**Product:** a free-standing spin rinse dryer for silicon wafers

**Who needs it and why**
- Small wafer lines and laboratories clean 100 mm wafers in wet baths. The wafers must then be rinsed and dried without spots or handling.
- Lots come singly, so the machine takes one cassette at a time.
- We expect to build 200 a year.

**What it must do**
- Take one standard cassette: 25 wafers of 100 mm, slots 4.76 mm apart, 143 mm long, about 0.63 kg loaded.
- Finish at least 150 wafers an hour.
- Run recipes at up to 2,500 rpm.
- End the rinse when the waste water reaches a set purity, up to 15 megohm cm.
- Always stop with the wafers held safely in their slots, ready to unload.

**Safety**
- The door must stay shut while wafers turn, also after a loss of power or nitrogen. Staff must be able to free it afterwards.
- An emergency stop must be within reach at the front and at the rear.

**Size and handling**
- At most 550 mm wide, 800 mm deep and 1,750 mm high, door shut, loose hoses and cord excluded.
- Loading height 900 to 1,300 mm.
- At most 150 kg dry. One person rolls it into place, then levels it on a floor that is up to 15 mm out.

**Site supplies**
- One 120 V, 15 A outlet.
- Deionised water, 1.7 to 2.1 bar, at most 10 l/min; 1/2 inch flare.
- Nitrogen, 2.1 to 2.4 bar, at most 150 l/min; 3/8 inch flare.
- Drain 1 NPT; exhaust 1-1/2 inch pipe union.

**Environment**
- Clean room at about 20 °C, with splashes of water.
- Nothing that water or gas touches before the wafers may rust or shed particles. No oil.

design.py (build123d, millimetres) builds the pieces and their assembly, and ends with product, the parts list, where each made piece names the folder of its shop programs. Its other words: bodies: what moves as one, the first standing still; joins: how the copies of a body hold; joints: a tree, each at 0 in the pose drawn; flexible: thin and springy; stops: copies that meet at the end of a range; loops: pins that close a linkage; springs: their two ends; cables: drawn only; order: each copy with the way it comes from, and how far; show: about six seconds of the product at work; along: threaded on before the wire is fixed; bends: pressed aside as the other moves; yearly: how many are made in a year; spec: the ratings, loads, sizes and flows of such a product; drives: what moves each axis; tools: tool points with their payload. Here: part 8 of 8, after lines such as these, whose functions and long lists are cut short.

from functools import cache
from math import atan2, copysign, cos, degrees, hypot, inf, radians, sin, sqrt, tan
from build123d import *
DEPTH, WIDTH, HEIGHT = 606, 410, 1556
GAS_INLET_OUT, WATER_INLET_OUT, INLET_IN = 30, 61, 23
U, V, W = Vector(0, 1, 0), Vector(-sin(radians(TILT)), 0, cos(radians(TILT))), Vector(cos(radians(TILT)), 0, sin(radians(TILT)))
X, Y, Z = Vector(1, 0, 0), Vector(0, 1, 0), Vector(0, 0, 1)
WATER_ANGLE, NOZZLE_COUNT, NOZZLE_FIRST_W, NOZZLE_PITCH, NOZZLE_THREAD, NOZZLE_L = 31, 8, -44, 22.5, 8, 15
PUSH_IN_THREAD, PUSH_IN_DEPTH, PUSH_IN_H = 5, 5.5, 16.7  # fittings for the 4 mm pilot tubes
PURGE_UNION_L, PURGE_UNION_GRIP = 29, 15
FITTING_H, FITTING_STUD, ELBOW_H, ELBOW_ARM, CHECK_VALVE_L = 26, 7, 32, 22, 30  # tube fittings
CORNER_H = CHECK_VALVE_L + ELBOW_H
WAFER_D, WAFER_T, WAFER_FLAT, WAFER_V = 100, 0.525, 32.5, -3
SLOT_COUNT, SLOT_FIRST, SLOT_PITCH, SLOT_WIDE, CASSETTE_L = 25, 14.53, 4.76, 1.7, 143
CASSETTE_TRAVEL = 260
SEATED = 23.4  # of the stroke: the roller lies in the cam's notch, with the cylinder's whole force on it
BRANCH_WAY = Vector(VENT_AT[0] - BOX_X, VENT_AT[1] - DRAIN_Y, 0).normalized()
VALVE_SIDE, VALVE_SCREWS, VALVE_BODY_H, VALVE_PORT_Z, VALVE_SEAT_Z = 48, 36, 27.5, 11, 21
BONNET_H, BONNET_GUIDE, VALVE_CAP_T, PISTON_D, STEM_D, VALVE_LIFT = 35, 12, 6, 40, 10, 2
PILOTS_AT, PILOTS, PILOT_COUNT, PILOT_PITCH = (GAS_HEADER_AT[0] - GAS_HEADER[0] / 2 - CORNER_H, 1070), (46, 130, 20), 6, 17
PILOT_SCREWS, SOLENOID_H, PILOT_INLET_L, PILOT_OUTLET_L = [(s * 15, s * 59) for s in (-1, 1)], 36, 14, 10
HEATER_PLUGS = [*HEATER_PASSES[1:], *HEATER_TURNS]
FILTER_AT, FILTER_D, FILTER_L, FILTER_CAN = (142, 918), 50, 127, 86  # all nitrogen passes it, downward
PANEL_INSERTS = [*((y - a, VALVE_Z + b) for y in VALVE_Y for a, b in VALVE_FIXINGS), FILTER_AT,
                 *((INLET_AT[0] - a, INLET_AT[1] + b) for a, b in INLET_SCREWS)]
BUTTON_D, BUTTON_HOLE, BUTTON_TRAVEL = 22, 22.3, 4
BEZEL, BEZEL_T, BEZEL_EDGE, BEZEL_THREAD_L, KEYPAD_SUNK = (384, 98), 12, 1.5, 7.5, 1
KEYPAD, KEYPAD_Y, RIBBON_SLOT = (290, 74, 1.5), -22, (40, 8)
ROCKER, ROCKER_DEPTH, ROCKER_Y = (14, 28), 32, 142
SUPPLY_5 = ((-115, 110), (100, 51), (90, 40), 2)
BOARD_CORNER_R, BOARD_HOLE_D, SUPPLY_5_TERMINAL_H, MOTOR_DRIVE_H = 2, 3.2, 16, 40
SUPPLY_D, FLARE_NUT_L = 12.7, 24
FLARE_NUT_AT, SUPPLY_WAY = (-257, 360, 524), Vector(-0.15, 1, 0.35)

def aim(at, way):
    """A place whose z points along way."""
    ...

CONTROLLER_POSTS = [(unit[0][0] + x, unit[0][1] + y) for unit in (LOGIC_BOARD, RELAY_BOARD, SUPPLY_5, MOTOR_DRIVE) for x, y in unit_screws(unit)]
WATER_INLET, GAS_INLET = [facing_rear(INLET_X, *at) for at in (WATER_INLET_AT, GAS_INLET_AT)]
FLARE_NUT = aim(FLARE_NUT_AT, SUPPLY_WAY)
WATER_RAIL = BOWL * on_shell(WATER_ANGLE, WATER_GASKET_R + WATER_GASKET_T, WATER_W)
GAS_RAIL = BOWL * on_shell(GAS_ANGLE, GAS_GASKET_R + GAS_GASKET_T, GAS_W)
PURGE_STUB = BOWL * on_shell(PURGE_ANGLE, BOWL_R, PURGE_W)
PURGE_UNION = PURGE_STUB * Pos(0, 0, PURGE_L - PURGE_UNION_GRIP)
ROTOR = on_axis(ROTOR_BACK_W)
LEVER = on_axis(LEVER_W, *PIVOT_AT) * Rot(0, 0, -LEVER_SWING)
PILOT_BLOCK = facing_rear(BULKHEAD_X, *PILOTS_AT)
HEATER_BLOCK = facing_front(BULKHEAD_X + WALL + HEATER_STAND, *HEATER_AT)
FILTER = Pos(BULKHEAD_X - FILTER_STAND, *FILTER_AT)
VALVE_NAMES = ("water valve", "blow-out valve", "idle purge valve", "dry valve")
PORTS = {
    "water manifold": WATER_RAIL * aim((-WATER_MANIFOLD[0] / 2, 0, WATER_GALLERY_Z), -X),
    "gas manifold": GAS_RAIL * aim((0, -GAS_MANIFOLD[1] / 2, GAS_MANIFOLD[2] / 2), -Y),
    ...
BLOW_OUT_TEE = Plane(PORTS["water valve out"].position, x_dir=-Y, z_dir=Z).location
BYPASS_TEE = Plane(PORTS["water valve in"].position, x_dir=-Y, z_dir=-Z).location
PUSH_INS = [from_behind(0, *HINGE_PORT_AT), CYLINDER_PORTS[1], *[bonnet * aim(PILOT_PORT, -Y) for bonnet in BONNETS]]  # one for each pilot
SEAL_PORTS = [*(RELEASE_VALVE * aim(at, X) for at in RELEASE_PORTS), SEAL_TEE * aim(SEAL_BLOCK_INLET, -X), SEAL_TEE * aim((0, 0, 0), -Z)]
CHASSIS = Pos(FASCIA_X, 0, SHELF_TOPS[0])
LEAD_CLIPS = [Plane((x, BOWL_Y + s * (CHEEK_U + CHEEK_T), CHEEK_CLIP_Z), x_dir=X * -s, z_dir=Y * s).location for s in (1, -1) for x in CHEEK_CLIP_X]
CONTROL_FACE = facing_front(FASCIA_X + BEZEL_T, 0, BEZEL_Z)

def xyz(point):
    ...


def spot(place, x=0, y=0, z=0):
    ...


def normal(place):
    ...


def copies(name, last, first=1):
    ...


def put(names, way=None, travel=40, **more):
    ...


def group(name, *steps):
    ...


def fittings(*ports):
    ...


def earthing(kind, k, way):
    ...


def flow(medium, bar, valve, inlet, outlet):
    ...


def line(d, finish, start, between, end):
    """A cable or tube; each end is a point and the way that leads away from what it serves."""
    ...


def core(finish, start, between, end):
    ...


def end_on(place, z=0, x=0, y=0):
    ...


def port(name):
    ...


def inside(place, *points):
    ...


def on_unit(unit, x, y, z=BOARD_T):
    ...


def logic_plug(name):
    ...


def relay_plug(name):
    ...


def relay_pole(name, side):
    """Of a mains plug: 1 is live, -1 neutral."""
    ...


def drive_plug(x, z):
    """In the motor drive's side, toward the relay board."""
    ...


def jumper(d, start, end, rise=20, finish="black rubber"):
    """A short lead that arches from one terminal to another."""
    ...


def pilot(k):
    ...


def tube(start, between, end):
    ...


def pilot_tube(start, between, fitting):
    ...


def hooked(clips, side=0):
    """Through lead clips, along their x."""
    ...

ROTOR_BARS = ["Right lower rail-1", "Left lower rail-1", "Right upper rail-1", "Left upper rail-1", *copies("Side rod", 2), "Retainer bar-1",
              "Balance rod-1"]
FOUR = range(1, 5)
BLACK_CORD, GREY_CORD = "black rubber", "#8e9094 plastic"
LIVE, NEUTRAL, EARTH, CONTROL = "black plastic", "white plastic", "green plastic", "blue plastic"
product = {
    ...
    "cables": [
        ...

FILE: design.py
        # in the controller: mains to relay board, drive and logic supply; 5 V; keypad, relays, the drive's command and its zero-speed relay
        *[core(finish, end_on(CONTROL_FACE, -ROCKER_DEPTH, ROCKER_Y - 4 * s, -8),
               inside(CHASSIS, (-70, 125 - 4 * s, 44), (-180, 60 - 4 * s, 58), (-300, -26 - 4 * s, 60), (-325, -45 - 4 * s, 58)),
               relay_pole("mains", s))
          for finish, s in ((LIVE, 1), (NEUTRAL, -1))],
        line(6, BLACK_CORD, relay_plug("drive"), [], drive_plug(-66, 32)),
        line(5, BLACK_CORD, relay_plug("logic supply"),
             inside(CHASSIS, (-330, -150, 42), (-300, -155, 44), (-230, -156, 34), (-200, -150, 30), (-176, -100, 24), (-169, 85, 57)),
             on_unit(SUPPLY_5, -32, 12, SUPPLY_5_TERMINAL_H)),
        jumper(4, on_unit(SUPPLY_5, -32, -12, SUPPLY_5_TERMINAL_H), logic_plug("5 V"), 30),
        line(4, GREY_CORD, end_on(CONTROL_FACE, -KEYPAD_SUNK, KEYPAD_Y), inside(CONTROL_FACE, (KEYPAD_Y, 0, -20), (KEYPAD_Y, 0, -30)),
             logic_plug("keypad")),
        jumper(5, logic_plug("relays"), relay_plug("logic"), 30, GREY_CORD),
        line(4, GREY_CORD, logic_plug("drive"), inside(CHASSIS, (-160, -18, 50), (-250, -38, 44)), drive_plug(15, 30)),
        line(4, GREY_CORD, relay_plug("standstill"), [], drive_plug(70, 28)),
        # water: supply, inlet to valve, bypass to the drain's riser, valve to manifold
        line(SUPPLY_D, "clear", end_on(WATER_INLET, WATER_INLET_OUT),
             [(-120, 168, 991), (-221, 168, 932), (-285, 168, 835), (-317, 168, 720), (-310, 190, 618), (-279, 235, 534), (-255, 300, 506)],
             (spot(FLARE_NUT, z=8), -SUPPLY_WAY)),
        tube(end_on(WATER_INLET, -INLET_IN), [(70, 160, 1045)], end_on(BYPASS_TEE, ELBOW_H + ELBOW_ARM)),
        tube((spot(BYPASS_TEE, ELBOW_ARM, 0, ELBOW_H), -Y),
             [(70, 108, 1131), (65, 92, 1111), (61, 97, 1038), (57, 104, 973), (52, 62, 932), (52, 40, 927)], port("bypass")),
        tube((spot(BLOW_OUT_TEE, 0, ELBOW_ARM, CORNER_H), X), [(185, 156, 1215)], port("water manifold")),
        # nitrogen: inlet to filter and header, header to valves, dry valve to heater and gas manifold
        tube(end_on(GAS_INLET, -INLET_IN), [(49, 160, 1034), (56, 152, 1021)], end_on(FILTER, FILTER_L / 2)),
        tube(end_on(FILTER, -FILTER_L / 2), [(59, 114, 811), (72, 54, 814), (78, 9, 838)], port("header in")),
        *[tube(port(f"header to {name}"), [], port(f"{name} in")) for name in VALVE_NAMES[1:]],
        tube(port("check valve"), [], (spot(BLOW_OUT_TEE, ELBOW_ARM, 0, CORNER_H), -Y)),
        tube(port("idle purge valve out"), [], (spot(PURGE_UNION, -PURGE_UNION_L, 0, PURGE_UNION_L), -W)),
        tube(port("dry valve out"), [(93, -48, 1281), (125, -36, 1280)], port("heater in")),
        tube(port("heater out"), [(152, -63, 1107), (214, -138, 1100), (300, -168, 1097), (400, -168, 1115)], port("gas manifold")),
        # pilot gas: header to pilots, pilots to the four valves, the positioner and the door seal
        tube(port("pilot check valve"), [], (spot(PILOT_BLOCK, 0, -PILOTS[1] / 2 - PILOT_INLET_L, VALVE_PORT_Z), -Z)),
        *[pilot_tube(pilot(k), between, PUSH_INS[k])
          for k, between in enumerate(([(73, -97, 1078), (63, -83, 1110), (57, -61, 1127), (56, 40, 1122), (52, 125, 1120)],
                                       [(67, -97, 1090), (47, -79, 1115), (40, -56, 1123), (46, -7, 1126)],
                                       [(67, -99, 1103), (40, -81, 1124), (29, -50, 1131), (39, 56, 1122)], [(73, -99, 1116), (56, -68, 1130)]), 2)],
        pilot_tube(pilot(1), [(89, -101, 1050), (122, -93, 1054)], PUSH_INS[1]),
        pilot_tube(pilot(0), [(70, -98, 1040), (53, -85, 1078)], SEAL_PORTS[0]),
        pilot_tube(end_on(SEAL_PORTS[1], PUSH_IN_H), [(65, -84, 1081), (80, -77, 959)], SEAL_PORTS[2]),
        pilot_tube(end_on(SEAL_PORTS[3], PUSH_IN_H), [(190, -124, 905), *hooked(LEAD_CLIPS[3:1:-1])], PUSH_INS[0]),
    ],
    # Screws in metal on cradle, chamber, rotor, spindle and positioner go in with threadlocker.
    # Tube fittings and switches seal on their shoulders by captive rings, which aren't drawn
    "order": [
        put("Floor plate-1"), put(copies("Foot boss", 4), -Z), put(copies("Bracket lug", 4), -Z),
        group("stand frame", put("Leg-1"), put("Side rail-1", Z), put("Leg-3", X), put(copies("Cross rail", 3), Y), put(["Leg-2", "Leg-4"], Y),
              put("Side rail-2", Z, 60), put("Earth stud-3", X), *earthing("stud", 3, X)),
        put("@stand frame", Z), put(copies("Leg screw", 8), -Z),
        *[put([f"Castor {piece}-{k}" for piece in ("plate", "fork", "brake", "wheel")], -Z) for k in FOUR],
        *[put(copies("Castor screw", 16)[k::2], path=[[0, 0, -12], [0, 50 * s, 0], [0, 0, -80]]) for k, s in enumerate((-1, 1))],
        put(copies("Foot nut", 4), -Z), put(copies("Levelling foot", 4), -Z),
        put("Drip pan-1", -X, 600), put("Leak sensor-1", Z),
        group("tray", put("Tray floor-1"), put("Front sill-1", X), put(["Rear sill-1", "Valve panel-1"], Z), put("Tray side-1", -Y),
              put("Tray side-2", Y), put(copies("Rubber mount", 4), Z), put(copies("Mount washer", 4), -Z), put(copies("Lower mount screw", 4), -Z),
              put("Sill post-1", Z), put(copies("Shroud peg", 4), Z)),
        put("@tray", Z), put(copies("Tray washer", 4), Z), put(copies("Tray bolt", 4), Z),
        put(copies("Valve panel insert", len(PANEL_INSERTS)), -X),
        put(copies("Heater spacer", 3), X),
        put(["Earth bar-1", *copies("Cord clip", 3, 2), "Earth lead clip-1"], X),
        put([*copies("Earth bar screw", 2), *copies("Trunk clip screw", 3)], X),
        *[step for k, name in zip(FOUR, VALVE_NAMES)
          for step in (group(name, put(f"Valve piston-{k}"), put([f"Piston O-ring-{k}", f"Stem O-ring-{k}"], X), put(f"Valve bonnet-{k}", X),
                             *[put(f"{piece}-{k}", X) for piece in ("Valve diaphragm", "Valve body", "Valve base")],
                             put(f"Valve spring-{k}", -X), put(f"Valve cap-{k}", -X),  # a bench press holds the cap down for its screws
                             *[put(copies(piece, 4 * k, 4 * k - 3), -X, 80) for piece in ("Valve washer", "Valve disc springs", "Valve screw")],
                             put(f"Pilot insert-{k + 1}", -Z), put(f"Pilot fitting-{k + 2}", -Z),
                             *([put("Bypass tee-1", -Z)] if name == "water valve" else fittings(f"{name} in", f"{name} out"))),
                       put(f"@{name}", -X), put(copies("Valve base screw", 2 * k, 2 * k - 1), -X, 90))],
        put(["Blow-out tee-1", "Check valve-1"], Z), *fittings("check valve"),
        group("header", put("Gas header-1"), put("Pressure switch-1", -X), put("Check valve-2", -Y),
              *fittings(*[name for name in PORTS if name.startswith("header")], "pilot check valve"),
              put("Blow-out restrictor-1", normal(PORTS["header to blow-out valve"]), 10)),
        put("@header", -X), put(copies("Gas header screw", 2), -X), put("Pilot valves-1", -X), put(copies("Pilot screw", 2), -X),
        group("seal gas block", put("Seal gas block-1"), put("Pilot fitting-9", Y), put("Pilot fitting-10", X)),
        put("@seal gas block", -X), put(copies("Gas block screw", 2), -X), put("Pressure switch-3", -X),
        put("Door release valve-1", -X), put(copies("Release valve screw", 2), -X, 80), put(copies("Pilot fitting", 8, 7), -Y, 10),
        group("heater", put("Gas heater body-1"),
              *[put(f"Drilling plug-{k}", -normal(HEATER_BLOCK * aim(mouth, way))) for k, (_, mouth, way) in enumerate(HEATER_PLUGS, 1)],
              put("Earth stud-2", X), *earthing("stud", 2, X), put("Cartridge heater-1", Y, 150), put(["Heater thermostat-1", "Heater cut-out-1"], X),
              put(copies("Cut-out screw", 4), X), put("Pressure switch-2", -Y), *fittings("heater in", "heater out")),
        put("@heater", X), put(copies("Spacer washer", 3), -X, 90), put(copies("Heater screw", 3), -X, 130),
        put("Filter clip-1", -X), put("Filter clip screw-1", -X, 90), put("Gas filter-1", Z, 90),
        group("inlets", put("Inlet bracket-1"), put(["Water inlet-1", "Nitrogen inlet-1"], -X),
              put(["Water inlet nut-1", "Nitrogen inlet nut-1"], X)),
        put("@inlets", Y, 70), put(copies("Inlet bracket screw", 2), -X, 100),

        group("spindle", put("Shaft-1"), put("Motor magnet ring-1", -W, 130), put(["Rear bearing inner-1", "Rear bearing outer-1"], -W, 90)),
        # the clevis is pinned to the lever on the bench press; the cylinder's rod, which is free to turn, is later screwed onto its stud
        group("lever", put("Clevis-1"), put("Positioner lever-1", U), put("Clevis pin-1", W), put("Pivot bush-1", W), put("Roller spacer-1", W),
              put(["Roller inner-1", "Roller outer-1"], W), put("Roller screw-1", W)),
        group("cylinder", put(["Cylinder body-1", "Cylinder rod-1"]), put(["Pilot fitting-2", "Cylinder silencer-1"], V)),
        group("motor", put("Motor housing-1"), put("Motor stator-1", -W, 60), put("Motor gland-1", V), put("@spindle", -W, 140),
              put(["Front bearing inner-1", "Front bearing outer-1"], W, 70), put("Cam key-1", U, 10),
              put("Wave washer-1", -W, 80), put("Motor cap-1", -W, 90), put("Positioner bracket-1", -W, 70),
              put(copies("Motor cap screw", 4), -W), put("Pivot post-1", -W, 60),
              put("@lever", -W, 60, turn={"at": spot(LEVER), "axis": xyz(W), "angle": 12}),
              put("Pivot washer-1", -W), put("Pivot screw-1", -W), put("@cylinder", -U),
              put(copies("Cylinder screw", 4), path=[xyz(U * 15), xyz(V * -80)]),
              put("Heart cam-1", -W, 70), put("Speed disc-1", -W), put("Tail washer-1", -W),
              put("Tail nut-1", -W), put("Speed sensor-1", U), put(copies("Sensor screw", 2), U)),
        group("drive plate", put("Drive plate-1"), put("Wear sleeve-1", -W)),
        group("fluid seal", put("Magnetic fluid seal-1"), put("Fluid seal O-ring-1", W)),
        group("seals", put("Seal housing-1"), put("Lip seal-1", W), put("@fluid seal", -W), put("Housing O-ring-1", W)),
        *[group(f"nozzle {k}", put(f"Nozzle-{k}"), put(f"Nozzle vane-{k}", normal(WATER_RAIL))) for k in range(1, NOZZLE_COUNT + 1)],
        group("chamber", put("Bowl shell-1"), put("Drain channel-1", -V), put("Bowl back-1", -W), put("Face plate-1", W), put("Bowl ring-1", W),
              put(["Spout-1", *copies("Motor stud", 4), "Earth stud-1"], -W), put("Purge stub-1", normal(PURGE_STUB)),
              put(copies("Gas stud", 2), normal(GAS_RAIL)), put("Right cheek-1", U, 60), put("Left cheek-1", -U, 60),
              put(copies("Hinge backer", 2), -U), put("Hinge rib-1", -U),
              put("Purge union-1", normal(PURGE_STUB)), *earthing("stud", 1, -W), put("Heater blanket-1", -U),
              put("Heater blanket-2", U), put("Water gasket-1", normal(WATER_RAIL)), put("Water manifold-1", normal(WATER_RAIL)),
              *[put(f"@nozzle {k}", -normal(WATER_RAIL)) for k in range(1, NOZZLE_COUNT + 1)],
              put(copies("Lead clip", 2), U), put(copies("Lead clip", 4, 3), -U),
              *[put(names, normal(GAS_RAIL), 60)
                for names in ("Gas gasket-1", "Gas manifold-1", copies("Emitter O-ring", 2), "Static eliminator-1", copies("Gas washer", 2),
                              copies("Gas nut", 2))],
              *fittings("water manifold"), put("Gas restrictor-1", normal(PORTS["gas manifold"]), 10),
              put(["Stop button body-1", "Stop button cap-1"], W),
              put(["Start button body-1", "Start button cap-1"], W), put(copies("Contact block", 2), -W, 20), put("Door switch-1", U),
              put(copies("Switch screw", 2), -W, 8), put("@seals", -W, 60), put("@motor", -W, 80),
              *[put(f"Motor {piece}-{k}", path=[xyz(W * -14), xyz(way * 140)]) for k, way in zip(FOUR, (V, V, -U, U))
                for piece in ("washer", "nut")],
              # the spacer goes in once the motor is home, so that the shaft guides it through the fluid seal
              put("Seal spacer-1", W, 290), put("Drive key-1", path=[xyz(U * 3.8), xyz(W * 270)]),
              put("@drive plate", W, 260), put("Drive O-ring-1", W, 260), put("Hose clamp-1", -W)),
        put("@chamber", path=[[0, 0, 40], [520, 0, 0]]),
        *[put(names[k::2], path=[[0, 0, 25], [0, 120 * s, 0]])
          for names in (copies("Mount washer", 8, 5), copies("Upper mount screw", 4)) for k, s in enumerate((-1, 1))],
        put("Drain hose-1", -W, 360),
        group("rotor", put("Rotor plate-1"), put(copies("Rotor dowel", 5), W), put([*ROTOR_BARS, "Retainer rod-1"], W),
              put(copies("Rotor dowel", 10, 6), W), put("Rotor ring-1", W), put("Retainer sleeve-1", W, 170)),
        put("@rotor", W, 250), put("Drawbolt seal-1", W), put(copies("Rotor screw", 3), W),
        group("load", put("Cassette-1"), put(copies("Wafer", SLOT_COUNT), V, 110)), put("@load", W, CASSETTE_TRAVEL),
        group("gas pin", put("Hollow hinge pin-1"), put("Hinge O-ring-1", -V), put("Hinge O-ring-2", V)),
        group("window", put("Window-1"), put("Door seal-1", -W), put("Window O-ring-1", W)),
        group("door", put("Door-1"), put("Door plug-1", -U), put("Door magnet-1", -W), put("Magnet plug-1", -W),
              put("@window", -W), put(copies("Window screw", 4), W), put("Door handle-1", W),
              put(copies("Handle screw", 2), -W), put("@gas pin", -V), put("Hinge pin-1", V), put("Door thrust washer-1", -V),
              put("Lower hinge block-1", -V), put("Upper hinge block-1", V), put("Pilot insert-1", -W), put("Pilot fitting-1", -W)),
        put("@door", W), put(copies("Hinge washer", 4), W), put(copies("Hinge screw", 4), W),

        group("shroud", put("Left shroud side-1"), put([*copies("Shelf", 2), "Shroud header-1"], Y), put("Right shroud side-1", Y),
              put("Shelf clip-1", Z), put("Cord clip screw-2", Z), put("Shroud top-1", Z),
              put("Fascia-1", X), put(copies("Fascia insert", 2), X), put(["Emergency stop body-2", "Emergency stop head-2"], X),
              put("Contact block-5", -X), put(copies("Cover insert", 8, 3), Y), put("Cord clip-1", Y), put("Cord clip screw-1", Y)),
        put("@shroud", Z, 500),
        group("power module", put("Power box-1"), put(copies("Power box nut", 2), X), put(copies("Power box nut", 4, 3), Z),
              put(copies("Power lid nut", 2), Y), put(copies("Power lid nut", 4, 3), -Y),
              put(copies("Earth screw", 2), -X), *earthing("screw", 1, X), *earthing("screw", 2, X),
              put(["Cord gland-1", "Harness gland-1", *copies("Small gland", 3)], -Y),
              put(["Cord gland nut-1", "Harness gland nut-1", *copies("Small gland nut", 3)], Y), put("DIN rail-1", -X),
              put(copies("DIN rail screw", 2), -X),
              *[put(name, -X, 20) for name in ("Contactor-1", "Control supply-1", "Terminal blocks-1")], put("Main breaker-1", -X),
              put(["Emergency stop body-1", "Emergency stop head-1"], -X), put(["Off button body-1", "Off button cap-1"], -X),
              put(["On button body-1", "On button cap-1"], -X), put(["Contact block-3", "Contact block-4", "On button nut-1"], X, 30),
              put("Upper rear panel-1", -X), put(copies("Upper panel screw", 4), X, 15), put("Power box lid-1", Z, 110),
              put(copies("Power lid screw", 2), -Y), put(copies("Power lid screw", 4, 3), Y)),
        put("@power module", -X, 260), put(copies("Power box screw", 2), -Z),
        group("controller", put("Controller chassis-1"), put(copies("Standoff", len(CONTROLLER_POSTS)), -Z), put("Edge strip-1", -X),
              put(copies("Controller lid nut", 2), Y), put(copies("Controller lid nut", 4, 3), -Y),
              put("Earth screw-3", -X), *earthing("screw", 3, X), put(["Logic board-1", "Relay board-1", "Logic supply-1", "Motor drive-1"], Z, 90),
              put(copies("Board screw", len(CONTROLLER_POSTS)), Z), put("Bezel-1", X), put(copies("Bezel screw", 4), -X, 10),
              put(["Keypad-1", "Rocker breaker-1"], X), put("Controller lid-1", Z, 70),
              put(copies("Controller lid screw", 2), -Y), put(copies("Controller lid screw", 4, 3), Y)),
        put("@controller", X, 420), put(copies("Controller screw", 2), X),
        group("probe end", put("Drain box probe end-1"), put(["Screen ledge-1", "Probe cup-1"], Y)),
        group("drain box", put("Drain box floor-1"), put("Weir-1", Z), put("Drain box outer wall-1", -X), put("Drain box inner wall-1", X),
              put("@probe end", -Y, 90), put("Drain box end-1", Y), put("Chip screen-1", Z, 120), put("Hose grommet-1", X),
              put(["Probe O-ring-1", "Test plug O-ring-1"], -Y), put(["Resistivity probe-1", "Test plug-1"], -Y, 60),
              put(copies("Drain box O-ring", 2), -Z), put(["Drain adapter-1", "Exhaust adapter-1"], -Z), put("Drain nipple-1", -Z),
              put("Drain tee-1", -Z), put("Drain nipple-2", -Z), put("Drain outlet-1", -Z), put("Vent branch-1", BRANCH_WAY),
              put("Vent elbow-1", BRANCH_WAY), put("Vent riser-1", Z), put("Vent elbow-2", Z), put("Bypass bush-1", X)),
        group("drain plate", put("Drain plate-1"), put("@drain box", -X), put(copies("Drain box washer", 4), X), put(copies("Drain box screw", 4), X),
              *fittings("bypass")),
        put("@drain plate", -W, 60), put(copies("Rear panel screw", 6, 5), -X),
        put("Hanger rod-1", -Z), put("Hanger nut-1", -Z), put("Pipe hanger-1", -Z),
        put("Exhaust drop-1", -Z), put("Exhaust elbow-1", -Z), put("Exhaust run-1", X, 80), put("Exhaust elbow-2", X), put("Exhaust leg-1", -Z),
        put("Exhaust elbow-3", -Z),
        put("Exhaust tail-1", -X), put("Exhaust union-1", -X),
        # every tube and lead is joined and tested before rear panel and side cover go on
        group("rear panel", put("Rear panel-1"), put(copies("Cover insert", 2), -X), put(["Vent socket-1", "Rear cover-1", "Blanking plug-1"], -X),
              put(copies("Cover screw", 2), -X)),
        put("@rear panel", -X, 120), put(copies("Rear panel screw", 4), -X), put("Side cover-1", Y), put(copies("Cover screw", 8, 3), Y),
        group("lid", put("Drain box lid-1"), put("Lid stub-1", Z)), put("@lid", Z, 20),
        *[put(names, way, 60)
          for panel, way, first, last in (("Stand side panel-1", -Y, 1, 5), ("Stand side panel-2", Y, 6, 10), ("Stand front panel-1", X, 11, 14))
          for names in (panel, *(copies(piece, last, first) for piece in ("Stand panel washer", "Stand panel screw", "Screw cap")))],
        put("Front panel-1", W, 60), put(copies("Panel washer", 4), W), put(copies("Front panel screw", 4), W), put(copies("Screw cap", 18, 15), W),
        *[put(copies(piece, 4)[k::2], way, 60) for piece in ("Floor bracket", "Bracket washer", "Bracket screw") for k, way in enumerate((-Y, Y))],
        put(["Mains plug-1", "Flare nut-1"], Z), put(copies("Cable tie", 2), in_place="tied"),
    ],
    "show": [
        {"move": {"door": 120}, "seconds": 0.9},
        {"move": {"cassette": CASSETTE_TRAVEL}, "seconds": 0.7},
        {"move": {"cassette": 0}, "seconds": 0.7},
        {"move": {"door": 0}, "seconds": 0.9},
        {"move": {"start button": BUTTON_TRAVEL}, "seconds": 0.15},
        {"move": {"start button": 0, "water valve": VALVE_LIFT}, "seconds": 0.15},
        {"move": {"rotor": 360}, "seconds": 1, "steady": True},
        {"move": {"rotor": 540, "water valve": 0, "blow-out valve": VALVE_LIFT}, "seconds": 0.3, "steady": True},
        {"move": {"rotor": 720, "blow-out valve": 0, "dry valve": VALVE_LIFT}, "seconds": 0.25, "steady": True},
        {"move": {"rotor": 1440}, "seconds": 0.95, "steady": True},
        {"move": {"positioner": SEATED, "dry valve": 0, "idle purge valve": VALVE_LIFT}, "seconds": 0.5},
    ],
    "spec": {
        "grams": 122000,
        "size": [None, None, HEIGHT],
        "volts": 120, "watts": 1500, "rpm": 2800, "wafer": 100, "bar": 2.4, "range_c": [15, 60], "meets": ["deionised water", "nitrogen"],
        "wetted": ["Bowl shell-1", "Bowl back-1", "Bowl ring-1", "Drain channel-1", "Rotor plate-1", "Rotor ring-1", "Window-1", "Door seal-1",
                   "Water manifold-1", "Nozzle-1", "Valve body-1", "Valve diaphragm-1", "Cassette-1"],
        # where the blankets' thermostats open, and what the cartridge's bore reaches before the block's does
        "hot": {"Heater blanket-1": 70, "Heater blanket-2": 70, "Cartridge heater-1": 120},
        "flows": [
            flow("water", 2.1, "water valve", spot(PORTS["water valve in"], z=20), spot(BLOW_OUT_TEE, 0, ELBOW_ARM - 4, CORNER_H)),
            *[flow("nitrogen", 2.4, name, spot(PORTS[f"{name} in"], z=20), spot(PORTS[f"{name} out"], z=20)) for name in VALVE_NAMES[1:]],
        ],
        "loads": [{"joint": "rotor", "newton_metres": 3.9}, {"in": "Water manifold-1", "bar": 2.1}, {"in": "Valve body-1", "bar": 2.1},
                  {"in": "Gas header-1", "bar": 2.4}, {"in": "Gas heater body-1", "bar": 2.4}],
        "mates": [["Cassette-1", "wafer slots 100"], ["Wafer-1", "wafer 100", spot(ROTOR, 0, WAFER_V, SLOT_FIRST - SLOT_WIDE / 2), xyz(W)],
                  ["Drain outlet-1", "1 NPT"], ["Nitrogen inlet-1", "flare 3/8"], ["Flare nut-1", "flare 1/2"], ["Exhaust union-1", "union 1-1/2"]],
    },
}
